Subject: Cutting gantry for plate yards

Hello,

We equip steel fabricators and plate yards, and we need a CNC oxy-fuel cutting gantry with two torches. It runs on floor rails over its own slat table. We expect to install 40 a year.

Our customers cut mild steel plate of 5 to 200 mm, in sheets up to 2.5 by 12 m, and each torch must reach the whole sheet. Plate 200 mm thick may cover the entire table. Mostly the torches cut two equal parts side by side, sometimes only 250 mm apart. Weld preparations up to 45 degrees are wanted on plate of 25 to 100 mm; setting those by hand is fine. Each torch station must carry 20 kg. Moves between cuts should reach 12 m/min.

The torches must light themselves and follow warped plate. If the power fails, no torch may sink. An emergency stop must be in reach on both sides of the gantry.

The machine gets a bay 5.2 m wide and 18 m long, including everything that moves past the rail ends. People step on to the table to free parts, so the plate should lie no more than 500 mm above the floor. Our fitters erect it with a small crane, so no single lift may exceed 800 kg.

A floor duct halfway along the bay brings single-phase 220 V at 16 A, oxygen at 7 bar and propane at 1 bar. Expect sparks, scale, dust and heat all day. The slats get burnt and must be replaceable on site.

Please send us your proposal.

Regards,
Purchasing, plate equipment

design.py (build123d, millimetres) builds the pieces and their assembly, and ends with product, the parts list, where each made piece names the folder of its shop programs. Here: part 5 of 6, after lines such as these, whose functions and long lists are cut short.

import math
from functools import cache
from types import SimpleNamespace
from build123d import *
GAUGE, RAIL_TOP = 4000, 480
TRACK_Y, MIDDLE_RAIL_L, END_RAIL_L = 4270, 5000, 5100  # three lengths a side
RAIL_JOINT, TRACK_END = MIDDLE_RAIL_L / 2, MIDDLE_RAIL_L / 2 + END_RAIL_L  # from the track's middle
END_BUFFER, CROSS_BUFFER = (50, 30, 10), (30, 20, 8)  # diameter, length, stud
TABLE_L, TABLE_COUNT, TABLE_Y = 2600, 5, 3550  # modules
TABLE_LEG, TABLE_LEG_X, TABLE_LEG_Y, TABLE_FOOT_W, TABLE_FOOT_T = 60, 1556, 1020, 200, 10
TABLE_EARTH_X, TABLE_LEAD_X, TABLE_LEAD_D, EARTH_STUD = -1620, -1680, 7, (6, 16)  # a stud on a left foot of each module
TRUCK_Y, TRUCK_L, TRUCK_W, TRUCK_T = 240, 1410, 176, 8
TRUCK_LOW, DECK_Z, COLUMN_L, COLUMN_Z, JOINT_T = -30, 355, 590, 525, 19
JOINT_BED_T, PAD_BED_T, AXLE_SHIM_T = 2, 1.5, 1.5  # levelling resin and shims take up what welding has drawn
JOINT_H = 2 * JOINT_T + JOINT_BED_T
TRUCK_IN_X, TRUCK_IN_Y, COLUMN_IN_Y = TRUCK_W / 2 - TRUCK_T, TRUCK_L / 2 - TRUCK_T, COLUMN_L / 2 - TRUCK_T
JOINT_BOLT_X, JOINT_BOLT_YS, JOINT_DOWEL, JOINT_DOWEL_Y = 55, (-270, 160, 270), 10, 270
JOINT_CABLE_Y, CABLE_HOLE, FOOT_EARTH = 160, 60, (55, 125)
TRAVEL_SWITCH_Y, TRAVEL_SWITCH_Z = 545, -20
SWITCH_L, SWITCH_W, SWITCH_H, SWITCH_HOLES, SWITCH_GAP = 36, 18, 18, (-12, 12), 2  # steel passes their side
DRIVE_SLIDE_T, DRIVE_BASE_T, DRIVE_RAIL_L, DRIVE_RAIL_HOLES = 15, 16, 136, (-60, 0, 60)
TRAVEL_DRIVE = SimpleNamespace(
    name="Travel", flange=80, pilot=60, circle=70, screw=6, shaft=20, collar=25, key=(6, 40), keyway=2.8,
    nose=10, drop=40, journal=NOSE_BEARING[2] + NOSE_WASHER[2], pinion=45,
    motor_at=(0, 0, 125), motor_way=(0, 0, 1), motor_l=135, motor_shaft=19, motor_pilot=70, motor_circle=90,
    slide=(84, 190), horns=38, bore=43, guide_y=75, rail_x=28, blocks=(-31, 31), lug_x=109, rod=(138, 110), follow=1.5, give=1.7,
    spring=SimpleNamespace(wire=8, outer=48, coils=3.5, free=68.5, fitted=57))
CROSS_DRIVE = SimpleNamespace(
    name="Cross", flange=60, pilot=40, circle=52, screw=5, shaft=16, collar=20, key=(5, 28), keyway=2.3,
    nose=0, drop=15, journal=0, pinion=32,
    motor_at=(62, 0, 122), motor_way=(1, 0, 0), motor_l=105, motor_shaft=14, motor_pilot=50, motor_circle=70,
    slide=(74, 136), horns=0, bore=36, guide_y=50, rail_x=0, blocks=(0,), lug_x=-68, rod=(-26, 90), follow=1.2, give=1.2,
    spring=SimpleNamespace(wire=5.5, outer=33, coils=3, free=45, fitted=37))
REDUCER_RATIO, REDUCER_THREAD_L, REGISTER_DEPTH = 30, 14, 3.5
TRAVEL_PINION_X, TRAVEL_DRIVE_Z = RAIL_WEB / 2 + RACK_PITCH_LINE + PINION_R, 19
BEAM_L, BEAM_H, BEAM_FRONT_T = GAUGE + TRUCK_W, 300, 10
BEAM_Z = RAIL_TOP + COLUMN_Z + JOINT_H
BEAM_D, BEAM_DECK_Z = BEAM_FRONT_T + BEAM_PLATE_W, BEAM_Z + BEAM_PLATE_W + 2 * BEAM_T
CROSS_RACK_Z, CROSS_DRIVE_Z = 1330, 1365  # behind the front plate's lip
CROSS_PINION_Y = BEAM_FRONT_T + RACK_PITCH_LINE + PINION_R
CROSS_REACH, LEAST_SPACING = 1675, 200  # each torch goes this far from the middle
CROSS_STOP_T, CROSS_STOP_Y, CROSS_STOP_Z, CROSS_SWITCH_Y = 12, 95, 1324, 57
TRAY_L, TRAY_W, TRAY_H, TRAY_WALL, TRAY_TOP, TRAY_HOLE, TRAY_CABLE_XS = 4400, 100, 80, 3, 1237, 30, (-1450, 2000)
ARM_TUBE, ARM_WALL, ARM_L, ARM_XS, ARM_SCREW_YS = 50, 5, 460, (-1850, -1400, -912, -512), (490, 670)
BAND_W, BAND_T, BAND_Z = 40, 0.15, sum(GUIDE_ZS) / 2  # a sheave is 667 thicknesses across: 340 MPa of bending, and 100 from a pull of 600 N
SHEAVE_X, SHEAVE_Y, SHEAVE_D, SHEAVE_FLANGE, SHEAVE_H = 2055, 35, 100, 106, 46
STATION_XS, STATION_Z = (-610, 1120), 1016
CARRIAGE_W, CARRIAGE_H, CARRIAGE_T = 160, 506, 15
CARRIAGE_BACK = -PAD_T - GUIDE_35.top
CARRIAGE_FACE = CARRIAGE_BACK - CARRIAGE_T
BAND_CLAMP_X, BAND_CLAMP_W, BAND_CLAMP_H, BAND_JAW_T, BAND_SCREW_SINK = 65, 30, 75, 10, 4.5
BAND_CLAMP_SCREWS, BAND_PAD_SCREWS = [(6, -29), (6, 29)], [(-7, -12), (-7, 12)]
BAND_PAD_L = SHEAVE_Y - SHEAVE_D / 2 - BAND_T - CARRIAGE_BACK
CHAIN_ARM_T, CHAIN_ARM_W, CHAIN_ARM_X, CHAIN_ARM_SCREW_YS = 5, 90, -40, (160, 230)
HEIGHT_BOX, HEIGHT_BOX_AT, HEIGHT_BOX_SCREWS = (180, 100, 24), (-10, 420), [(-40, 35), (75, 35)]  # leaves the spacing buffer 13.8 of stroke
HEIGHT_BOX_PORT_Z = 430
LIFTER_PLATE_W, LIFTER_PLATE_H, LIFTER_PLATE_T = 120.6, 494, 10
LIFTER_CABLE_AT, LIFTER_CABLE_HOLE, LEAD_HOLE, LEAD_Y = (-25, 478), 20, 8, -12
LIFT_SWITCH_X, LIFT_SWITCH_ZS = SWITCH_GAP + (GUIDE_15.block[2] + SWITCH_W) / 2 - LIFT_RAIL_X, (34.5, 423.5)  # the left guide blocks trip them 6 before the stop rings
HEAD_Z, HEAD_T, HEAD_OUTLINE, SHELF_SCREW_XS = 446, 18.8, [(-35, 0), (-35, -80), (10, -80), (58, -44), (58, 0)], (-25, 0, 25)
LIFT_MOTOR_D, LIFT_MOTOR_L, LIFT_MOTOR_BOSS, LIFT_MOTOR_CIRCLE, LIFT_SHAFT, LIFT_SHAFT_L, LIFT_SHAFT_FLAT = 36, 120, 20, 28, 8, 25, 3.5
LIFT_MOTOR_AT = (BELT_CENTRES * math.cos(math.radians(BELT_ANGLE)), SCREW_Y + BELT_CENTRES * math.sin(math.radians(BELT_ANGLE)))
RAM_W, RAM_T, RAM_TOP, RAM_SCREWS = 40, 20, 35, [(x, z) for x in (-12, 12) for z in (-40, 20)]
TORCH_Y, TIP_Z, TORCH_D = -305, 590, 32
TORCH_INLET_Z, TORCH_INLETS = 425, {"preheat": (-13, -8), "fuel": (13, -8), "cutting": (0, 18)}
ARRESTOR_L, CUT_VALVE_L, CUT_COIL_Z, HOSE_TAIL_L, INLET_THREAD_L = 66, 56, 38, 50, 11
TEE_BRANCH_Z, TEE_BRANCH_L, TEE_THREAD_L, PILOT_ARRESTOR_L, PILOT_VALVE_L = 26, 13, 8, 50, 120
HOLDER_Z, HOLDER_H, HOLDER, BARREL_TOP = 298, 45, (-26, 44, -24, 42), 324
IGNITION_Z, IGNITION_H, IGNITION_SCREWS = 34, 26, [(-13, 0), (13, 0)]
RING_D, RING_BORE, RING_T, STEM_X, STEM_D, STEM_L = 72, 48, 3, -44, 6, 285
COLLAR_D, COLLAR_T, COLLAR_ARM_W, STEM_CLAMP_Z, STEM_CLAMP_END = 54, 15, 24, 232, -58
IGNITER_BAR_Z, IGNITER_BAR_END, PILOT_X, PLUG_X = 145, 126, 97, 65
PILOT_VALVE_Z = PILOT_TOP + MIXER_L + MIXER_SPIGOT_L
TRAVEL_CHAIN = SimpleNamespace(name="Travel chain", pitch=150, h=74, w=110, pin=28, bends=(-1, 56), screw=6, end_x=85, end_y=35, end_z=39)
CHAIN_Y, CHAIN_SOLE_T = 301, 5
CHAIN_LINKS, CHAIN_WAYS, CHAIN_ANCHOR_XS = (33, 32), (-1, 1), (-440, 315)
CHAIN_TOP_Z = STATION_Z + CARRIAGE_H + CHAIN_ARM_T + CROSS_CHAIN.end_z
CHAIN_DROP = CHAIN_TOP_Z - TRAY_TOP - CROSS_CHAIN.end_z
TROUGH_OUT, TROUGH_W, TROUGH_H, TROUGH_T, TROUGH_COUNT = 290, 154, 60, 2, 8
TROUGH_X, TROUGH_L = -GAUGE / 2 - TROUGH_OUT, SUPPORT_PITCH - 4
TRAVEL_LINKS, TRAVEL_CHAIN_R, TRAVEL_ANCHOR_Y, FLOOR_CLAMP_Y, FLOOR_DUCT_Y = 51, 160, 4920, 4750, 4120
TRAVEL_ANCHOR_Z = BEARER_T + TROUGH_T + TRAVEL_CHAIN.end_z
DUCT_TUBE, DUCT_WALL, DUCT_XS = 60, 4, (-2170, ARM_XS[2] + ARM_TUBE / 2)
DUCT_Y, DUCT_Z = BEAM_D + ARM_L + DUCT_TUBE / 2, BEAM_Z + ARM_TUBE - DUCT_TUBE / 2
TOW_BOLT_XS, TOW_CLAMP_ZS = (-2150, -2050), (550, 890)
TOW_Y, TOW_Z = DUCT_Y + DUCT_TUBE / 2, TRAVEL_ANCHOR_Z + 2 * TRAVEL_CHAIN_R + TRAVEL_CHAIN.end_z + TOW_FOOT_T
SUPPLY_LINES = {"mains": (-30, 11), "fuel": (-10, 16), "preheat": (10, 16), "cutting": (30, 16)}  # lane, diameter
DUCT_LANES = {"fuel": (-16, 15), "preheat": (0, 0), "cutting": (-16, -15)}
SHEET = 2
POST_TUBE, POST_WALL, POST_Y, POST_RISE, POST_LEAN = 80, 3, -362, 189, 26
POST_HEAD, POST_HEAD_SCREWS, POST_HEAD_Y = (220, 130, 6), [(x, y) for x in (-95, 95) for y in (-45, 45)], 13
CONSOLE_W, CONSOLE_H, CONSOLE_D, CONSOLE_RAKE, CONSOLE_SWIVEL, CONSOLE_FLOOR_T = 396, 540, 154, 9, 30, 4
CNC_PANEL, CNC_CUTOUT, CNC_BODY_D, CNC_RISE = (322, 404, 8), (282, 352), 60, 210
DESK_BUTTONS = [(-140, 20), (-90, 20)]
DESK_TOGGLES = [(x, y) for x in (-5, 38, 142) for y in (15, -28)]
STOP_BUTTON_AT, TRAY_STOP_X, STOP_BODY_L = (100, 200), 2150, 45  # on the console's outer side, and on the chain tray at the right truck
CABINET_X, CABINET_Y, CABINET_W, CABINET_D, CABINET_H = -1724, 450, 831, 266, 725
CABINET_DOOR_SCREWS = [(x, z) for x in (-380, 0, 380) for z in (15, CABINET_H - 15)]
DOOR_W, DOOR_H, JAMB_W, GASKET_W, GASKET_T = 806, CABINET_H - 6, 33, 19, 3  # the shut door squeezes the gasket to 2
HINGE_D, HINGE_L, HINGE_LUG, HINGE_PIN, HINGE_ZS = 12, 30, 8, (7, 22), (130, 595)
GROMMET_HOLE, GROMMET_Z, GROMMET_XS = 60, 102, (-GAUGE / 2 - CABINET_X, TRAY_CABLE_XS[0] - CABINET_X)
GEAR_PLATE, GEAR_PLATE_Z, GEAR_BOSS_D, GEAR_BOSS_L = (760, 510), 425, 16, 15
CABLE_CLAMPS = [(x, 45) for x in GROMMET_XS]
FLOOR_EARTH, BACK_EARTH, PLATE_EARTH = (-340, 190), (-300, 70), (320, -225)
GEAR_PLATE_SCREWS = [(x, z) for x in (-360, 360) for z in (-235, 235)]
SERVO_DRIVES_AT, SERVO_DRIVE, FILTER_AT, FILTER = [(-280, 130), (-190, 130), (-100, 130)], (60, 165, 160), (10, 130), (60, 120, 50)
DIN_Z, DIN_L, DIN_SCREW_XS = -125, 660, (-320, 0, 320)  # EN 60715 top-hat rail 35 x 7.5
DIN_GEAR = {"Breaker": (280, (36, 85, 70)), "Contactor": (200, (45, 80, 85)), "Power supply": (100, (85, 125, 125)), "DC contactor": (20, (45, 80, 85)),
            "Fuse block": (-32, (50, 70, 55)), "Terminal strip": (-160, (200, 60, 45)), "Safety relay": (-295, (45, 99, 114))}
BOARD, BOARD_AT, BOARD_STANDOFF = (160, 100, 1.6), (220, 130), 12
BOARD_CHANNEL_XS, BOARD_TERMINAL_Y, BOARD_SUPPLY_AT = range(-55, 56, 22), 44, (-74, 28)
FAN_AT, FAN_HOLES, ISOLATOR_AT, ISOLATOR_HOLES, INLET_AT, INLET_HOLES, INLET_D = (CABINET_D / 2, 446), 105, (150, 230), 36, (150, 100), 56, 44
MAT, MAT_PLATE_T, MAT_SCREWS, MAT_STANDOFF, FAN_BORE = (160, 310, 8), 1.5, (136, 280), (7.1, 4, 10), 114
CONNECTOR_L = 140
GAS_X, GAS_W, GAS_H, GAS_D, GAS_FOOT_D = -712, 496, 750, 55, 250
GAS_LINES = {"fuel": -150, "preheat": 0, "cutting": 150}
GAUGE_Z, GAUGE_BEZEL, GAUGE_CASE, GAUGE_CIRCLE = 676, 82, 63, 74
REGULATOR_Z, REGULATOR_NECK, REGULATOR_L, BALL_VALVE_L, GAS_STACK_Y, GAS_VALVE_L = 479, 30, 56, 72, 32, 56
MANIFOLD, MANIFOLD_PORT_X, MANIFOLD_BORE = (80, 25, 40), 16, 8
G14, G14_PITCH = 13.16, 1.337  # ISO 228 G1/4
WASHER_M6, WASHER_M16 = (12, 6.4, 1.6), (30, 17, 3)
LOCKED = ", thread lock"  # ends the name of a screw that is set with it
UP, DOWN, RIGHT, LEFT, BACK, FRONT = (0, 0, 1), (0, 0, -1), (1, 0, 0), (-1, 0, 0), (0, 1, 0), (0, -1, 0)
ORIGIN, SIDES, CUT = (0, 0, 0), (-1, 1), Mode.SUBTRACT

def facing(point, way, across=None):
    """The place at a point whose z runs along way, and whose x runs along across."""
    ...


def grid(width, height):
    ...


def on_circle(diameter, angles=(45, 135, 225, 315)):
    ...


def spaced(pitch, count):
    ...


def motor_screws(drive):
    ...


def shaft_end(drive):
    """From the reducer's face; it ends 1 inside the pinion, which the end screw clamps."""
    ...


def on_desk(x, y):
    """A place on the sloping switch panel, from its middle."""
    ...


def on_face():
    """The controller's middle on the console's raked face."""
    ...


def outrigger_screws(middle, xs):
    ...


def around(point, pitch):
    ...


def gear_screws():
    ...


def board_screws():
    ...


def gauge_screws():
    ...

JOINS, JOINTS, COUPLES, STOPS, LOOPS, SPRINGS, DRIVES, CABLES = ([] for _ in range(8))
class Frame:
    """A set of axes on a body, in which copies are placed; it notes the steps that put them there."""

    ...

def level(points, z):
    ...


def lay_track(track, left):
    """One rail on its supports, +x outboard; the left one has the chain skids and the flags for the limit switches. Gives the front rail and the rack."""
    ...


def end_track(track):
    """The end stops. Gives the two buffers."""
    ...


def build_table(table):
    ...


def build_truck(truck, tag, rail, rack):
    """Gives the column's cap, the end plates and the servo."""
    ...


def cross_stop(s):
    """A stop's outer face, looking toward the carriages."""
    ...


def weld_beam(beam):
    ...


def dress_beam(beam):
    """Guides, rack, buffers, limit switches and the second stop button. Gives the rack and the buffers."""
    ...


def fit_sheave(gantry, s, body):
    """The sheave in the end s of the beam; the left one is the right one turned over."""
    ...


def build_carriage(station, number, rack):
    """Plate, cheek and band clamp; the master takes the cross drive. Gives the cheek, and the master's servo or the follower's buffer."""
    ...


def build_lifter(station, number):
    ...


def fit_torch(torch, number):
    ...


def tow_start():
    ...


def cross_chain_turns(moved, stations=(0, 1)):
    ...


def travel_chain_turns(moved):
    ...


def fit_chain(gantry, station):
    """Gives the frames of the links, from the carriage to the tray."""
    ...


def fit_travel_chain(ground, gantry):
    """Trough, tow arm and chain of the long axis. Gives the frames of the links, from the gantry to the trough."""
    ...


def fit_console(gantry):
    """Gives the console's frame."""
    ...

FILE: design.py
def fit_cabinet(gantry):
    """Gives the frames of the cabinet, its mounting plate and its outer wall."""
    cabinet = gantry.at(Pos(CABINET_X, CABINET_Y, BEAM_Z + ARM_TUBE))
    gear_at = facing((0, 2 * SHEET + GEAR_BOSS_L, GEAR_PLATE_Z), BACK, LEFT)
    wall_at = facing((-CABINET_W / 2, CABINET_D, 0), LEFT, FRONT)
    case = cabinet.aside()
    shell = case.put("Cabinet shell")
    case.clinch(4, shell, [(x, CABINET_D - 2 * SHEET, z) for x, z in CABINET_DOOR_SCREWS], FRONT)
    case.put_all("Clinch stud M6x16", [Pos(*point) for point in CABLE_CLAMPS], DOWN, press=[shell])
    case.at(Pos(*FLOOR_EARTH)).earth(shell)
    case.at(gear_at).put_all("Gear plate boss", [Pos(point) for point in level(GEAR_PLATE_SCREWS, -SHEET - GEAR_BOSS_L)], weld=[shell])
    walls = {-1: ("Cabinet outer side", wall_at), 1: ("Cabinet inner side", facing((CABINET_W / 2, 0, 0), RIGHT))}
    jambs = []
    for s, (piece, place) in walls.items():
        side = case.put(piece, place, (s, 0, 0), weld=[shell])
        case.at(place * Pos(*FAN_AT, SHEET)).put_all("Clinch standoff M4x10", [facing(point, DOWN) for point in grid(*MAT_SCREWS)], travel=30, press=[side])
        jambs.append(case.put("Cabinet jamb", facing((s * (CABINET_W - JAMB_W) / 2, CABINET_D - SHEET, CABINET_H / 2), FRONT), BACK, weld=[side]))
    hinges = [Pos(-(DOOR_W + HINGE_D) / 2, CABINET_D - SHEET + HINGE_LUG, z) for z in HINGE_ZS]
    case.put_all("Hinge pin", [hinge * Rot(0, 0, -90) for hinge in hinges], BACK, weld=jambs[:1])
    cabinet.take(case, "cabinet", UP)
    cabinet.fasten("Hex bolt M8x16" + LOCKED, level(outrigger_screws(CABINET_X, ARM_XS[:2]), SHEET), UP, (0, 0, 30), (0, CABINET_D, 0))
    cabinet.put_all("Grommet", [facing((x, 0, GROMMET_Z), BACK) for x in GROMMET_XS], BACK, 30)
    cabinet.fasten("Cable clamp", level(CABLE_CLAMPS, SHEET), UP, (0, CABINET_D, 0))

    # The fan blows in through one mat and the air leaves through the other, so that it leaks outward at the grommets
    for s, (_, place) in walls.items():
        vent, way_out = cabinet.at(place * Pos(*FAN_AT, -MAT[2])), [(0, 0, -60), (s * CABINET_D, 0, 0)]
        vent.put("Filter mat", way=way_out)
        cover = vent.aside(Pos(0, 0, -MAT_PLATE_T))
        plate = cover.put("Filter plate")
        if s < 0:
            cover.put("Cabinet fan", way=DOWN)
            cover.fasten("Button screw M4x8", level(grid(FAN_HOLES, FAN_HOLES), MAT_PLATE_T), UP)
        vent.take(cover, plate, way_out)
        vent.fasten("Button screw M4x8", level(grid(*MAT_SCREWS), -MAT_PLATE_T), DOWN, *way_out)

    gear = cabinet.aside(gear_at)
    plate = gear.put("Mounting plate", Pos(0, 0, -SHEET))
    gear.clinch(4, plate, level(gear_screws() + [(x, DIN_Z) for x in DIN_SCREW_XS], -SHEET), DOWN)
    gear.clinch(3, plate, level(board_screws(), -SHEET), DOWN)
    gear.at(Pos(*PLATE_EARTH, -SHEET)).earth(plate)
    gear.put_all("Servo drive", [Pos(*point) for point in SERVO_DRIVES_AT])
    gear.put("Mains filter", Pos(*FILTER_AT))
    rail = gear.put("DIN rail", Pos(0, DIN_Z))
    gear.fasten("Button screw M4x8", level(gear_screws(), 2) + [(x, DIN_Z, 1) for x in DIN_SCREW_XS], UP)
    for piece, (x, _) in DIN_GEAR.items():
        gear.put(piece, Pos(x, DIN_Z), snap=[rail])
    gear.fasten("Board standoff", board_screws(), UP)
    gear.put("Valve board", Pos(*BOARD_AT, BOARD_STANDOFF))
    gear.fasten("Button screw M3x6", level(board_screws(), BOARD_STANDOFF + BOARD[2]), UP)
    cabinet.take(gear, "switchgear", BACK, 300)
    cabinet.at(gear_at).fasten("Cap screw M6x12" + LOCKED, GEAR_PLATE_SCREWS, UP, (0, 0, CABINET_D))
    wall = cabinet.at(wall_at)
    for piece, point, pitch in (("Isolator", ISOLATOR_AT, ISOLATOR_HOLES), ("Mains inlet", INLET_AT, INLET_HOLES)):
        wall.put(piece, Pos(*point), [(0, 0, -80), (-CABINET_D, 0, 0)])
        wall.fasten("Button screw M4x8", level(around(point, pitch), SHEET), UP)
    wall.put("Isolator knob", Pos(*ISOLATOR_AT, 5), press=["Isolator-1"])
    wall.put("Mains connector", Pos(*INLET_AT), press=["Mains inlet-1"])
    door = cabinet.aside()
    leaf = door.at(facing((0, CABINET_D + SHEET, 0), FRONT))
    back = leaf.put("Cabinet back")
    door.put_all("Hinge socket", hinges, BACK, weld=[back])
    leaf.at(Pos(*BACK_EARTH)).earth(back)
    leaf.put("Door gasket", Pos(0, 0, SHEET), glue=[back])
    cabinet.take(door, "cabinet back", [(0, 0, HINGE_PIN[1] + 2), (0, 200, 0)])
    cabinet.fasten("Button screw M4x10", [(x, CABINET_D + SHEET, z) for x, z in CABINET_DOOR_SCREWS], BACK)
    return cabinet, gear, wall


def fit_gas_panel(gantry):
    """For each gas: ball valve, regulator, gauge, solenoid valve and manifold, degreased and set with oxygen-safe sealant. Gives the panel's frame."""
    panel = gantry.aside(Pos(GAS_X, CABINET_Y, BEAM_Z + ARM_TUBE))
    sheet = panel.put("Gas panel")
    face, xs = panel.at(facing(ORIGIN, FRONT)), GAS_LINES.values()
    face.clinch(3, sheet, level(gauge_screws(), -SHEET), DOWN)
    for s in SIDES:
        panel.put("Gas panel side", facing((s * (GAS_W + SHEET) / 2 - SHEET / 2, 0, 0), RIGHT), (s, 0, 0), weld=[sheet])
    kinds = ["Fuel" if gas == "fuel" else "Oxygen" for gas in GAS_LINES]
    for kind, x in zip(kinds, xs):
        face.put(f"{kind} gauge", Pos(x, GAUGE_Z))
    face.fasten("Button screw M3x6", level(gauge_screws(), 2), UP)
    for kind, (gas, x) in zip(kinds, GAS_LINES.items()):
        line = panel.aside(Pos(x, 0, REGULATOR_Z))  # screwed together and leak-tested on the bench; it goes in and out as one, by the regulator's nut
        neck, stack = line.at(facing(ORIGIN, FRONT)), line.at(Pos(0, GAS_STACK_Y, -28))
        regulator = neck.put(f"{kind} regulator", Pos(0, 0, -SHEET))
        stack.put("Gas valve", way=DOWN)
        middle = -GAS_VALVE_L - MANIFOLD[2] / 2
        stack.put("Manifold", Pos(0, 0, middle), DOWN)
        stack.fasten("Manifold plug", [(MANIFOLD[0] / 2, 0, middle)], RIGHT)
        stack.fasten("Hose nipple", [(s * MANIFOLD_PORT_X, 0, middle - MANIFOLD[2] / 2) for s in SIDES], DOWN)
        neck.fasten("Ball valve", [(0, 0, -REGULATOR_L - SHEET)], DOWN)
        panel.take(line, f"{gas} line", BACK)
        face.put("Regulator nut", Pos(x, REGULATOR_Z))
        face.put("Regulator knob", Pos(x, REGULATOR_Z, 17), press=[regulator])
    gantry.take(panel, "gas panel", UP)
    gantry.at(panel.place).fasten("Hex bolt M8x16" + LOCKED, level(outrigger_screws(GAS_X, ARM_XS[2:]), SHEET), UP)
    return panel


CARRIAGES = ("master carriage", "follower carriage")

def build_machine():
    """Places every copy, from the floor up. Gives the order of assembly."""
    ground = Frame("ground")
    gantry = ground.at(body="gantry")
    reach = [TRACK_Y + s * (TRACK_END - END_BUFFER[1] - TRUCK_L / 2) - TRUCK_Y for s in SIDES]
    closed, spread = (apart + STATION_XS[0] - STATION_XS[1] for apart in (LEAST_SPACING, 2 * CROSS_REACH))
    cross = [-CROSS_REACH - STATION_XS[0], CROSS_REACH - LEAST_SPACING - STATION_XS[0]]
    parked = {"cross": cross[0], **cross_chain_turns(cross[0], [0]), **travel_chain_turns(0)}
    resting = {**cross_chain_turns(0), **{f"travel chain link {k}": 0 for k in range(TRAVEL_LINKS) if k % 3}}
    ground.joint("travel", "slide", "gantry", (0, TRUCK_Y, RAIL_TOP), BACK, range=reach, after=resting, lifts_off=True)
    gantry.joint("cross", "slide", CARRIAGES[0], (STATION_XS[0], CARRIAGE_BACK / 2, BAND_Z), RIGHT, range=cross, after={"spacing": closed, **travel_chain_turns(0)})
    gantry.at(body=CARRIAGES[0]).joint("spacing", "slide", CARRIAGES[1], (STATION_XS[1], CARRIAGE_BACK / 2, BAND_Z), RIGHT,
                                       range=[closed, spread], after=parked, holds_by=["Band clamp-2", "Steel band-1"])

    turns = {"left": Pos(-GAUGE / 2, 0) * Rot(0, 0, 180), "right": Pos(GAUGE / 2, 0)}
    tracks = {tag: ground.at(Pos(0, TRACK_Y) * turn) for tag, turn in turns.items()}
    laid = {tag: lay_track(track, left=tag == "left") for tag, track in tracks.items()}
    for y in spaced(TABLE_L, TABLE_COUNT):
        build_table(ground.at(Pos(0, TABLE_Y + y)))
    caps = []
    for tag, turn in turns.items():
        truck = gantry.aside(Pos(0, TRUCK_Y, RAIL_TOP) * turn)
        cap, ends, servo = build_truck(truck, tag, *laid[tag])
        gantry.take(truck, f"{tag} truck", UP)
        buffers = end_track(tracks[tag])
        caps.append(cap)
        DRIVES.append({"joint": "travel", "by": servo, "rated": 3200, "peak": 7000, "speed": 200})  # 2.4 N m x 30 x 0.9 on a radius of 20; the drive limits the peak. Its torque limit is then set to a third of rated, for the supply: 1.1 kN
    STOPS.extend({"joint": "travel", "at": at, "between": [end, buffer]} for at, end, buffer in zip(reach, ends, buffers))

    beam = gantry.aside()
    weld_beam(beam)
    rack, buffers = dress_beam(beam)
    for s, cap in zip(SIDES, caps):  # the beam's feet, waxed to part again, sink into epoxy until the guides lie level; it cures before the screws are drawn tight
        gantry.put("Joint bedding", Pos(s * GAUGE / 2, TRUCK_Y, BEAM_Z - JOINT_T - JOINT_BED_T), glue=[cap])
    gantry.take(beam, "beam", UP)
    for s, cap in zip(SIDES, caps):
        joint = gantry.at(Pos(s * GAUGE / 2, TRUCK_Y, BEAM_Z))
        joint.fasten("Cap screw M16x40", [(k * JOINT_BOLT_X, y) for k in SIDES for y in JOINT_BOLT_YS], UP)
        joint.put_all("Dowel", [Pos(0, k * JOINT_DOWEL_Y, -JOINT_H) for k in SIDES], travel=45, press=[cap])

    stations = [gantry.at(Pos(x, 0, STATION_Z), body) for x, body in zip(STATION_XS, CARRIAGES)]
    (master, servo), (follower, buffer) = (build_carriage(station, k + 1, rack) for k, station in enumerate(stations))
    DRIVES.append({"joint": "cross", "by": servo, "rated": 1700, "peak": 3500, "speed": 200})  # 1.27 N m x 30 x 0.9 on a radius of 20; the drive limits the peak. Its torque limit is then set to a third of rated, for the supply: 0.6 kN
    STOPS.extend([{"joint": "cross", "at": cross[0], "between": [master, buffers[0]]}, {"joint": "cross", "at": cross[1], "between": [follower, buffers[1]]},
                  {"joint": "spacing", "at": closed, "between": [buffer, master]}, {"joint": "spacing", "at": spread, "between": [follower, buffers[1]]}])
    sheaves = [fit_sheave(gantry, s, f"{tag} sheave") for s, tag in zip(SIDES, turns)]
    band = gantry.copy("Steel band", Pos(0, SHEAVE_Y, BAND_Z))
    gantry.steps.append({"put": [band], "in_place": "threaded"})
    COUPLES.append({"follows": "right sheave", "drive": "left sheave", "between": sheaves[::-1], "belt": band})
    torches = []
    for k, station in enumerate(stations):
        build_lifter(station, k + 1)
        clamp = station.at(facing((BAND_CLAMP_X, CARRIAGE_BACK, BAND_Z - STATION_Z), BACK))
        clamp.put("Band clamp", Pos(0, 0, BAND_PAD_L + BAND_T), RIGHT)
        clamp.fasten("Cap screw M6x70", level(BAND_CLAMP_SCREWS, BAND_SCREW_SINK - CARRIAGE_T), DOWN)  # a key reaches them beside the lifter
        torches.append(station.at(Pos(0, TORCH_Y, TIP_Z - STATION_Z), f"ram {k + 1}"))
        fit_torch(torches[k], k + 1)
    chains = [fit_chain(gantry, k) for k in (0, 1)]
    panel, boxes, console = fit_gas_panel(gantry), fit_cabinet(gantry), fit_console(gantry)
    wire_gantry(gantry, panel, console, *boxes)
    wire_supply(ground, gantry, boxes[2], fit_travel_chain(ground, gantry))
    earth_table(ground)
    for k in (0, 1):
        wire_station(k, gantry, panel, *boxes[:2], chains[k], stations[k], torches[k])
    return ground.steps


# ==== Cables and hoses

HOSES = {"fuel": "#c42630 rubber", "preheat": "#1c55b8 rubber", "cutting": "#1c55b8 rubber"}
EARTH = "#9ab52a rubber"
MOTOR_LEADS = ((9, "black rubber", -1), (7, "#3c3f44 rubber", 1))  # power and encoder: diameter, finish, side


def cable(diameter, finish, *legs, bend=45):
    """A cable along corner points, each on its body; it starts to turn this far before a corner."""
    corners = [corner for leg in legs for corner in leg]
    through = []
    for k, ((body, start), (next_body, end)) in enumerate(zip(corners, corners[1:])):
        way, length = (end - start).normalized(), (end - start).length
        turns = (k > 0, k < len(corners) - 2)
        cut = min(bend, length / max(sum(turns), 1))
        for on, point in ((body, start + way * cut * turns[0]), (next_body, end - way * cut * turns[1])):
            if not through or (point - Vector(through[-1][1])).length > 0.5:
                through.append([on, [round(c, 1) for c in point], [round(c, 3) for c in way]])
    CABLES.append({"d": diameter, "finish": finish, "through": through})


def terminal(name, dx, side, out=45):
    """From the upper (1) or lower (-1) terminals of a device on the DIN rail."""
    x, (_, height, _) = DIN_GEAR[name]
    return (x + dx, DIN_Z + side * height / 2, 28), (x + dx, DIN_Z + side * (height / 2 + out), 28)


def from_drive(gear, cabinet, drive, plug, grommet, dx, dz):
    """From a servo drive's plug, out through a grommet."""
    x, z = SERVO_DRIVES_AT[drive]
    return gear.via((x, z + plug, SERVO_DRIVE[2] + 10), (x, z + plug, 215), (x + dx, GROMMET_Z - GEAR_PLATE_Z + 90, 215)) + cabinet.via((GROMMET_XS[grommet] + dx, 150, GROMMET_Z + dz))


def from_board(gear, cabinet, channel, dx, dz):
    x = BOARD_AT[0] + BOARD_CHANNEL_XS[channel]
    return gear.via((x, BOARD_AT[1] - BOARD_TERMINAL_Y - 4, 18), (x, 30, 18), (x, -20, 170), (x, -250, 170)) + cabinet.via((GROMMET_XS[1] + dx, 130, GROMMET_Z + dz))


def wire_supply(ground, gantry, wall, chain):
    """Mains and gas, from the site's floor duct through the chain and up the tow arm; three clamps take their pull."""
    tail = CABINET_Y + SHEET + REGULATOR_L + BALL_VALVE_L, BEAM_Z + ARM_TUBE + REGULATOR_Z
    for name, (lane, diameter) in SUPPLY_LINES.items():
        x, y = TROUGH_X + lane, TOW_Y - TRAVEL_CHAIN.end_z
        inside = [corner for link in chain[::-1] for corner in link.via((0, lane * link.way(BACK)[0], 0))]
        towed = ground.via((x, FLOOR_DUCT_Y, 0), (x, FLOOR_DUCT_Y, TRAVEL_ANCHOR_Z)) + inside + gantry.via((x, y, tow_start().position.Z), (x, y, TOW_CLAMP_ZS[1] + 50))
        if name == "mains":
            cable(diameter, "black rubber", towed, wall.via((*INLET_AT, CONNECTOR_L + 60), (*INLET_AT, CONNECTOR_L)), bend=55)
        else:
            (dy, dz), valve = DUCT_LANES[name], GAS_X + GAS_LINES[name]
            cable(diameter, HOSES[name], towed, gantry.via((x, DUCT_Y + dy, DUCT_Z + dz), (max(valve, DUCT_XS[1] + 60), DUCT_Y + dy, DUCT_Z + dz), (valve, y, tail[1]), (valve, *tail)), bend=55)


def earth_table(ground):
    """From the site's earth bar in the floor duct to the middle module, and on from stud to stud along the floor."""
    ys, floor, rim = [TABLE_Y + TABLE_LEG_Y + y for y in spaced(TABLE_L, TABLE_COUNT)], TABLE_LEAD_D / 2, WASHER_M6[0] / 2
    middle, lug, duct = ys[TABLE_COUNT // 2], TABLE_FOOT_T + WASHER_M6[2] + floor, TROUGH_X + TROUGH_W / 2

    def leaving(y, s):
        return ground.via((TABLE_EARTH_X, y + s * rim, lug), (TABLE_LEAD_X, y + s * 80, lug), (TABLE_LEAD_X, y + s * 200, floor))

    for near, far in zip(ys, ys[1:]):
        cable(TABLE_LEAD_D, EARTH, leaving(near, 1), leaving(far, -1)[::-1])
    cable(TABLE_LEAD_D, EARTH, ground.via((duct, FLOOR_DUCT_Y, floor), (TABLE_LEAD_X - 90, FLOOR_DUCT_Y, floor), (TABLE_LEAD_X - 90, middle, lug), (TABLE_EARTH_X - rim, middle, lug)))


def wire_gantry(gantry, panel, console, cabinet, gear, wall):
    # In the cabinet: inlet, isolator, breaker, filter, contactor, drives; the 24 V supply, fuses, DC contactor, safety relay, terminals, fan and valve board
    mains, low = "#83878c rubber", "#1c55b8 rubber"
    cable(9, mains, wall.via((*INLET_AT, -30), (*INLET_AT, -110), (ISOLATOR_AT[0], ISOLATOR_AT[1] - 12, -110), (ISOLATOR_AT[0], ISOLATOR_AT[1] - 12, -55)))
    cable(9, mains, wall.via((ISOLATOR_AT[0], ISOLATOR_AT[1] + 12, -55), (ISOLATOR_AT[0], ISOLATOR_AT[1] + 12, -140), (ISOLATOR_AT[0], 160, -140)), gear.via(*terminal("Breaker", 0, -1, 95)[::-1]))
    x, z = FILTER_AT
    cable(8, mains, gear.via(*terminal("Breaker", -8, 1, 75), (x + 15, -8, 28), (x + 15, z - FILTER[1] / 2, 28)))
    cable(8, mains, gear.via((x - 15, z - FILTER[1] / 2, 28), (x - 15, -25, 28), *terminal("Contactor", 0, 1, 60)[::-1]))
    cable(6, mains, gear.via(*terminal("Breaker", 8, 1), *terminal("Power supply", 20, 1, 25)[::-1]))
    cable(6, low, gear.via(*terminal("Power supply", 0, -1, 30), *terminal("Fuse block", 15, -1, 58)[::-1]))
    cable(6, low, gear.via(*terminal("Fuse block", -15, 1, 25), *terminal("Terminal strip", 57, 1, 30)[::-1]))
    cable(6, low, gear.via(*terminal("Fuse block", 0, 1, 35), *terminal("DC contactor", 0, 1, 30)[::-1]))
    cable(6, low, gear.via(*terminal("DC contactor", -10, -1, 30), *terminal("Terminal strip", 90, -1, 40)[::-1]))
    cable(6, low, gear.via(*terminal("Safety relay", 0, 1, 28), *terminal("Terminal strip", -90, 1, 48)[::-1]))
    for contactor, dx, out in (("Contactor", 8, 76), ("DC contactor", 16, 68)):
        cable(5, low, gear.via(*terminal(contactor, 16, -1, out), *terminal("Safety relay", dx, -1, out - 10)[::-1]))
    x, z = BOARD_AT[0] + BOARD_SUPPLY_AT[0], BOARD_AT[1] + BOARD_SUPPLY_AT[1]
    cable(6, low, gear.via((x - 4, z, 18), (110, z, 18), (110, 15, 45), *terminal("Terminal strip", 90, 1, 110)[::-1]))
    for k, dx in enumerate(BOARD_CHANNEL_XS):
        x, top, lane = BOARD_AT[0] + dx, 205 + 5 * k, 90 - 5 * k
        cable(4, low, gear.via((x, BOARD_AT[1] + BOARD_TERMINAL_Y + 4, 18), (x, top, 18), (lane, top, 18), (lane, 25, 60), *terminal("Terminal strip", 65 - 6 * k, 1, 118)[::-1]), bend=20)
    for k, dx in enumerate(BOARD_CHANNEL_XS[3:]):  # the outputs for both cutting valves and for the igniters
        x, lane = BOARD_AT[0] + dx, 55 - 6 * k
        cable(5, low, gear.via((x, BOARD_AT[1] - BOARD_TERMINAL_Y - 4, 18), (x, lane, 18), (x, lane - 40, 90), *terminal("Terminal strip", -50 - 7 * k, 1, 90)[::-1]), bend=20)
    cable(4, low, wall.via((FAN_AT[0], FAN_AT[1] - 60, -22), (FAN_AT[0], FAN_AT[1] - 80, -22)), gear.via((0, -30, 150), *terminal("Terminal strip", 75, 1)[::-1]))
    lug, (x, y) = SHEET + WASHER_M6[2], (FOOT_EARTH[0] - GAUGE / 2, TRUCK_Y + FOOT_EARTH[1])
    for way in (wall.via((INLET_AT[0] + 20, INLET_AT[1], -56), (INLET_AT[0] + 20, INLET_AT[1], -30)), gear.via((*PLATE_EARTH, 70), (*PLATE_EARTH, WASHER_M6[2])),
                cabinet.via((-120, 190, 40), (-120, 230, BACK_EARTH[1]), (BACK_EARTH[0], 230, BACK_EARTH[1]), (BACK_EARTH[0], CABINET_D + SHEET - lug, BACK_EARTH[1])),
                cabinet.via((GROMMET_XS[0], 90, GROMMET_Z + 20), (GROMMET_XS[0], -40, GROMMET_Z + 20)) + gantry.via((x, y, BEAM_Z + 50), (x, y, BEAM_Z + WASHER_M6[2]))):
        cable(4, EARTH, cabinet.via((*FLOOR_EARTH, lug), (*FLOOR_EARTH, 45)), way, bend=20)
    for k, (x, z) in enumerate(SERVO_DRIVES_AT):
        cable(8, mains, gear.via(*terminal("Contactor", -14 + 10 * k, -1, 55), (186 + 10 * k, -220, 200), (x + 25, z + 60, 225), (x, z + 60, 200), (x, z + 60, SERVO_DRIVE[2] + 10)))
        cable(6, low, gear.via((x, z + 20, SERVO_DRIVE[2] + 10), (x, z + 20, 205), (x + 20, -30, 205), *terminal("Terminal strip", 50 * k - 80, 1, 65)[::-1]))

    # To the trucks: down through the beam's feet; the right pair runs inside the chain tray
    z, down = BEAM_Z + ARM_TUBE + GROMMET_Z, TRUCK_Y + JOINT_CABLE_Y
    plugs = RAIL_TOP + TRAVEL_DRIVE_Z + TRAVEL_DRIVE.nose + TRAVEL_DRIVE.motor_at[2] + TRAVEL_DRIVE.motor_l + 12
    for diameter, finish, s in MOTOR_LEADS:
        (enter, leave), inside = TRAY_CABLE_XS, BEAM_D + 35
        motors = [side * (GAUGE / 2 + TRAVEL_PINION_X) + 13 * s for side in SIDES]
        cable(diameter, finish, from_drive(gear, cabinet, 2, 20 * s - 40, 0, 6 * s, 8),
              gantry.via((6 * s - GAUGE / 2, down - 10, z + 8), (6 * s - GAUGE / 2, down - 10, 910), (motors[0], TRUCK_Y, 880), (motors[0], TRUCK_Y, plugs)))
        cable(diameter, finish, from_drive(gear, cabinet, 0, 20 * s - 40, 1, 0, 5 * s),
              gantry.via((enter, inside, z + 5 * s), (leave, inside, z + 5 * s), (leave, down + 5 * s, z + 5 * s), (leave, down + 5 * s, 910), (motors[1], TRUCK_Y, 880), (motors[1], TRUCK_Y, plugs)))

    # The limit switches: up the left truck's inner wall, and round the beam's ends to run under the chain tray
    for s in SIDES:
        x, y, grommet = TRUCK_IN_X - SWITCH_H / 2 - GAUGE / 2, TRUCK_Y + s * (TRAVEL_SWITCH_Y + 10), 19 * s - GAUGE / 2
        cable(4, "#83878c rubber", gear.via(*terminal("Terminal strip", 20 + 5 * s, -1, 120)), cabinet.via((GROMMET_XS[0] + 19 * s, 90, GROMMET_Z)),
              gantry.via((grommet, down, z), (grommet, down, 920), (x, TRUCK_Y + s * 200, 790), (x, y, 790), (x, y, RAIL_TOP + TRAVEL_SWITCH_Z + SWITCH_W / 2)))
        x, deck, end, under = (cross_stop(s) * Pos(0, 0, CROSS_STOP_T + SWITCH_H / 2)).position.X, BEAM_DECK_Z + 2.5, s * (BEAM_L / 2 + 8), TRAY_TOP - TRAY_H - 6
        cable(4, "#83878c rubber", gear.via(*terminal("Terminal strip", 5 * s, -1, 120)), cabinet.via((GROMMET_XS[1] + 8 * s, 90, GROMMET_Z)),
              gantry.via((enter + 8 * s, down, z), (enter + 8 * s, down, under), (enter + 8 * s, BEAM_D + 8, under), (end, BEAM_D + 8, under), (end, BEAM_D - 25, under), (end, BEAM_D - 25, deck + 6),
                         (x + s * 60, 25, deck), (x, 25, deck), (x, CROSS_SWITCH_Y, deck), (x, CROSS_SWITCH_Y, CROSS_STOP_Z - SWITCH_W / 2)), bend=16)

    # The second stop button's cable runs inside the chain tray too
    body = BEAM_D + TRAY_W - STOP_BODY_L
    cable(6, "black rubber", gear.via(*terminal("Safety relay", -14, -1, 100)), cabinet.via((GROMMET_XS[1] - 7.5, 110, GROMMET_Z)),
          gantry.via((enter - 7.5, body - 35, z), (TRAY_STOP_X, body - 35, z), (TRAY_STOP_X, body, z)), bend=30)

    # To the console: under the left truck's deck and up the post
    cnc = console.at(on_face())
    for diameter, dx, start, end in ((11, -8, terminal("Terminal strip", 42, -1, 120), cnc.via((-8, -60, -CNC_BODY_D - 45), (-8, -60, -CNC_BODY_D))),
                                     (6, 8, terminal("Safety relay", -4, -1, 100), console.via((8, *STOP_BUTTON_AT), (STOP_BODY_L - SHEET - CONSOLE_W / 2, *STOP_BUTTON_AT)))):
        x, deck = dx - GAUGE / 2, RAIL_TOP + DECK_Z
        cable(diameter, "black rubber", gear.via(*start), cabinet.via((GROMMET_XS[0] + dx, 90, GROMMET_Z - 10)),
              gantry.via((x, down + 5, z - 10), (x, down + 5, 940), (x, 60, 860), (x, -20, deck - 65), (x, POST_Y + 32, deck - 65)), console.via((dx, POST_HEAD_Y, 0), (dx, POST_HEAD_Y, 30), (dx, 100, 100)), end)
    for x, y, depth in [*level(DESK_BUTTONS, -36), *level(DESK_TOGGLES, -22)]:
        cable(3, low, console.at(on_desk(x, y)).via((0, 0, depth), (0, 0, depth - 18)), console.via((0.8 * x, 25, 45)), cnc.via((0.8 * x, 1 - CNC_CUTOUT[1] / 2, -25)))

    # On the gas panel: valve coils, and the gauges' tubes
    for k, x in enumerate(GAS_LINES.values()):
        coil = REGULATOR_Z - 28 - GAS_VALVE_L / 2 - 19
        cable(5, "black rubber", from_board(gear, cabinet, k, 7 * k - 7, 19), cabinet.via((GROMMET_XS[1] + 7 * k - 7, -25, GROMMET_Z + 19)),
              panel.via((7 * k - 75, -25, 200 + 7 * k), (7 * k - 75, 70, 200 + 7 * k), (x, 70, 320), (x, 70, coil)), bend=20)
        cable(4, "copper", panel.via((x, GAS_STACK_Y, REGULATOR_Z + 40), (x, GAS_STACK_Y, REGULATOR_Z + 90), (x, 68, GAUGE_Z - 50), (x, 68, GAUGE_Z), (x, 42, GAUGE_Z)))


# The free loop of each station's hoses, from the chain's end to above the torch; its slack outlasts the stroke
HOSE_LOOPS = ([(55, 130, 590), (-60, 50, 525), (55, -50, 525), (0, -240, 545), (25, -535, 495), (15, -535, 340)],
              [(-20, 120, 540), (10, -130, 555), (-50, -250, 500), (-160, -310, 340), (-245, -330, 100), (-130, -290, 130), (-70, -280, 225)])


def wire_station(k, gantry, panel, cabinet, gear, chain, station, ram):
    way, top, torch = CHAIN_WAYS[k], CHAIN_TOP_Z - STATION_Z, ram.at(body=f"torch {k + 1}")

    def carried(lane):
        """Along the back of the tray, in at the chain's fixed end, and out on the carriage."""
        entry, z = CHAIN_ANCHOR_XS[k] - way * (190 - lane), CHAIN_TOP_Z - CHAIN_DROP
        inside = [corner for link in chain[::-1] for corner in link.via((0, lane * link.way(BACK)[1], 0))]
        return gantry.via((entry - 120 * k, 400 - lane / 2, z + 15 * k), (entry, CHAIN_Y + lane, z)) + inside + station.via((CHAIN_ARM_X - way * (115 + lane), CHAIN_Y + lane, top))

    for n, (gas, x) in enumerate(GAS_LINES.items()):
        port, window = x + way * MANIFOLD_PORT_X, 30 + 35 * (n - 1) + way * 8
        inlet = TORCH_INLET_Z + ARRESTOR_L + HOSE_TAIL_L + CUT_VALVE_L * (gas == "cutting")
        cable(12, HOSES[gas], panel.via((port, GAS_STACK_Y, REGULATOR_Z - 60 - GAS_VALVE_L - MANIFOLD[2]), (port, GAS_STACK_Y, 270), (port, 150, 260), (window, 150, 170 + 14 * k), (window, 60, 230), (window, -45, 230)),
              carried(13 * n - 30), station.via(*[(px + 9 * (1 - n), py + 9 * (n - 1), pz) for px, py, pz in HOSE_LOOPS[k]]),
              torch.via((*TORCH_INLETS[gas], inlet + 90), (*TORCH_INLETS[gas], inlet)), bend=70)

    # Supply and signals to the height controller, which serves the lifter, the sensor and the torch's valves
    box_x, (box_y, box_z) = -(CARRIAGE_W + HEIGHT_BOX[2]) / 2, HEIGHT_BOX_AT
    out = cabinet.via(*[(GROMMET_XS[1] + 14, y, GROMMET_Z + 7 * way) for y in (130, -50)])
    cable(11, "black rubber", gear.via(*terminal("Terminal strip", 10 * way - 75, -1, 110)), out, carried(9),
          station.via((-60, 190, top + 25), (box_x, box_y + 60, top + 25), (box_x, box_y + 60, box_z + 60)))
    if k == 0:
        plugs = CROSS_PINION_Y + CROSS_DRIVE.motor_at[0] + CROSS_DRIVE.motor_l + 12, CROSS_DRIVE_Z + CROSS_DRIVE.motor_at[2] - STATION_Z
        for diameter, finish, s in MOTOR_LEADS:
            cable(diameter, finish, from_drive(gear, cabinet, 1, 20 * s - 40, 1, -13, 6 * s), cabinet.via((GROMMET_XS[1] - 13, -70, GROMMET_Z + 6 * s)), carried(25 + 5 * s),
                  station.via((80 + 5 * s, CHAIN_Y + 25, plugs[1]), (13 * s, CHAIN_Y + 10, plugs[1]), (13 * s, *plugs)))
    lifter, (x, z), (motor_x, motor_y) = station.at(Pos(0, CARRIAGE_FACE - LIFTER_PLATE_T)), LIFTER_CABLE_AT, LIFT_MOTOR_AT

    def into_lifter(dx, dz):
        port = HEIGHT_BOX_PORT_Z + dx + dz
        return station.via((-CARRIAGE_W / 2, box_y, port), (x + dx, box_y, port), (x + dx, box_y, z + dz))

    plug, corner = HEAD_Z + HEAD_T - LIFT_MOTOR_L, (motor_x - 16, motor_y - 18)
    cable(5, "black rubber", into_lifter(0, 4),
          lifter.via((x, -92, z + 4), (x, -92, HEAD_Z), (*corner, HEAD_Z), (*corner, plug - 25), (motor_x + 10, motor_y, plug - 25), (motor_x + 10, motor_y, plug)), bend=18)
    lower, upper = [(LIFT_SWITCH_X, LEAD_Y, at + SWITCH_L / 2) for at in LIFT_SWITCH_ZS]
    for dx, way_down in ((4, ((-LIFT_SWITCH_X, LEAD_Y, z - 3), (-LIFT_SWITCH_X, LEAD_Y, 140), (LIFT_SWITCH_X, LEAD_Y, 90), lower)), (-5, ((LIFT_SWITCH_X, LEAD_Y, z - 3), upper))):
        cable(3, "#83878c rubber", into_lifter(dx, -3), lifter.via((x + dx, LEAD_Y, z - 3), *way_down), bend=9)

    # The leads to the torch hang in loops that outlast the stroke
    low = box_z - HEIGHT_BOX[1] / 2
    cable(3, "#d98f80 rubber", station.via((box_x, box_y - 70, low - 10), (box_x, box_y - 70, low - 130), (box_x, -170, low - 130), (box_x, -200, low), (-150, -270, low), (-150, -280, 170)),
          torch.via((STEM_X - 10, 0, STEM_L + 50), (STEM_X, 0, STEM_L)), bend=60)
    for dy, sag, end in ((-45, -50, torch.via((-75, 85, 530), (-50, 26, 530), (-50, 26, TORCH_INLET_Z + CUT_COIL_Z + 20))), (-55, -220, ram.via((-75, 98, HOLDER_Z + IGNITION_Z), (-RAM_W / 2, 98, HOLDER_Z + IGNITION_Z)))):
        cable(4, "black rubber", station.via((box_x, box_y + dy, low), (box_x, box_y + dy, low - 25), (-75, -120, low - 60), (-75, -120, sag), (-75, -207, sag)), end)
    # The pilot's leads and hose have slack, so that its bar can be turned to the front for bevels
    for dz in (0, 3):
        cable(2.5, "black rubber", ram.via((RAM_W / 2, 98, HOLDER_Z + IGNITION_Z + 8 + dz)), torch.via(*[(PILOT_X - dz, y, PILOT_VALVE_Z + z + dz) for y, z in ((98, 75), (98, 148), (45, 148), (45, 75), (15, 75))]))
    cable(2.5, EARTH, ram.via((RAM_W / 2, 98, HOLDER_Z + IGNITION_Z)), torch.via(*[(PILOT_X + 8, y, PILOT_VALVE_Z + z) for y, z in ((98, 70), (98, 143), (45, 143), (45, 25))], (PILOT_X, 6, PILOT_VALVE_Z + 25)))  # the spark's way back
    (x, y), tee = TORCH_INLETS["fuel"], TORCH_INLET_Z + ARRESTOR_L + TEE_BRANCH_Z
    valve = PILOT_VALVE_Z + PILOT_VALVE_L
    cable(12, HOSES["fuel"], torch.via((x + TEE_BRANCH_L + PILOT_ARRESTOR_L, y, tee), (PILOT_X + 20, y, tee), (PILOT_X + 20, -105, tee), (PILOT_X, -105, valve + 58), (PILOT_X, 0, valve + 58), (PILOT_X, 0, valve)), bend=40)
    cable(5, "#c42630 rubber", ram.via((RAM_W / 2, 98, HOLDER_Z + IGNITION_Z - 10), (70, 84, 330)), torch.via((70, 84, 370), (68, 30, 370), (PLUG_X, 0, 205), (PLUG_X, 0, IGNITER_BAR_Z + COLLAR_T + 14)))


# ==== Materials, finishes and bought units

BLUE, BLACK, GREY, CREAM, IRON = "#0b5cb5 paint", "#14161d paint", "#b4b7b5 paint", "#c4c3b2 paint", "#454b4e paint"
S235, DC01, C45, CRMO, ALU = "mild steel S235", "steel DC01", "steel C45", "alloy steel 42CrMo4", "aluminium 6061-T6"


def made(material, finish, *names, **more):
    return {name: {"folder": name.lower().replace(" ", "_"), "material": material, "finish": finish, **more} for name in names}


def bought(name, material, finish, grams=None, *threads, **more):
    given = {"grams": grams, "threads": [entry for group in threads for entry in group]}
    return {"bought": name, "material": material, "finish": finish, **{key: value for key, value in given.items() if value}, **more}


def thread(d, depth, points=(ORIGIN,), way=UP, pitch=None, male=False):
    pitch = pitch or {3: 0.5, 4: 0.7, 5: 0.8, 6: 1, 8: 1.25, 10: 1.5, G14: G14_PITCH}[d]
    return [{"male": male, "d": d, "pitch": pitch, "from": list(Vector(point)), "to": list(Vector(point) + Vector(way) * depth)} for point in points]


def bearing_rings(name, size, **more):
    return {f"{name} {ring} ring": {"bought": size, **more} for ring in ("inner", "outer")}


def guide_set(name, title, size, rail_grams, block_grams):
    tapped = thread(size.thread, size.deep, level(grid(size.holes, size.holes), size.top), DOWN)
    return {f"{name} rail": bought(title, "bearing steel", "ground steel", rail_grams), f"{name} guide block": bought(title, "bearing steel", "blackened steel", block_grams, tapped)}


def drive_set(drive, reducer, servo, reducer_grams, servo_grams):
    name, inward, side = drive.name, tuple(-c for c in drive.motor_way), math.copysign(1, drive.lug_x)
    return {**made(S235, "blackened steel", f"{name} drive slide", threads=thread(8, 16, [(side * drive.slide[0] / 2, 0, -DRIVE_SLIDE_T / 2)], (-side, 0, 0))),
            f"{name} reducer": bought(reducer, "steel", "grey steel", 0.72 * reducer_grams, thread(drive.screw, REDUCER_THREAD_L, on_circle(drive.circle)), thread(drive.screw - 1, 12, motor_screws(drive), inward)),
            f"{name} reducer output": bought(reducer, "steel", "bright steel", 0.22 * reducer_grams, thread(drive.screw, 18, [(0, 0, shaft_end(drive))])),
            f"{name} reducer input": bought(reducer, "steel", "bright steel", 0.06 * reducer_grams),
            f"{name} servo motor": bought(servo, "aluminium", BLACK, 0.7 * servo_grams),
            f"{name} servo rotor": bought(servo, "steel", "bright steel", 0.3 * servo_grams),
            f"{name} key": bought("parallel key DIN6885 A {0} x {0} x {1}, steel C45".format(*drive.key), C45, "bright steel")}


STANDARDS = {"Cap screw": "ISO4762", "Button screw": "ISO7380", "Countersunk screw": "ISO10642", "Hex bolt": "ISO4017", "Jack screw": "ISO4017",
             "Set screw": "ISO4026", "Threaded rod": "ROD", "Nut": "ISO4032", "Earth nut": "ISO4032", "Clinch nut": "CLINCH", "Clinch stud": "STUD", "Clinch standoff": "STANDOFF", "Washer": "ISO7089"}
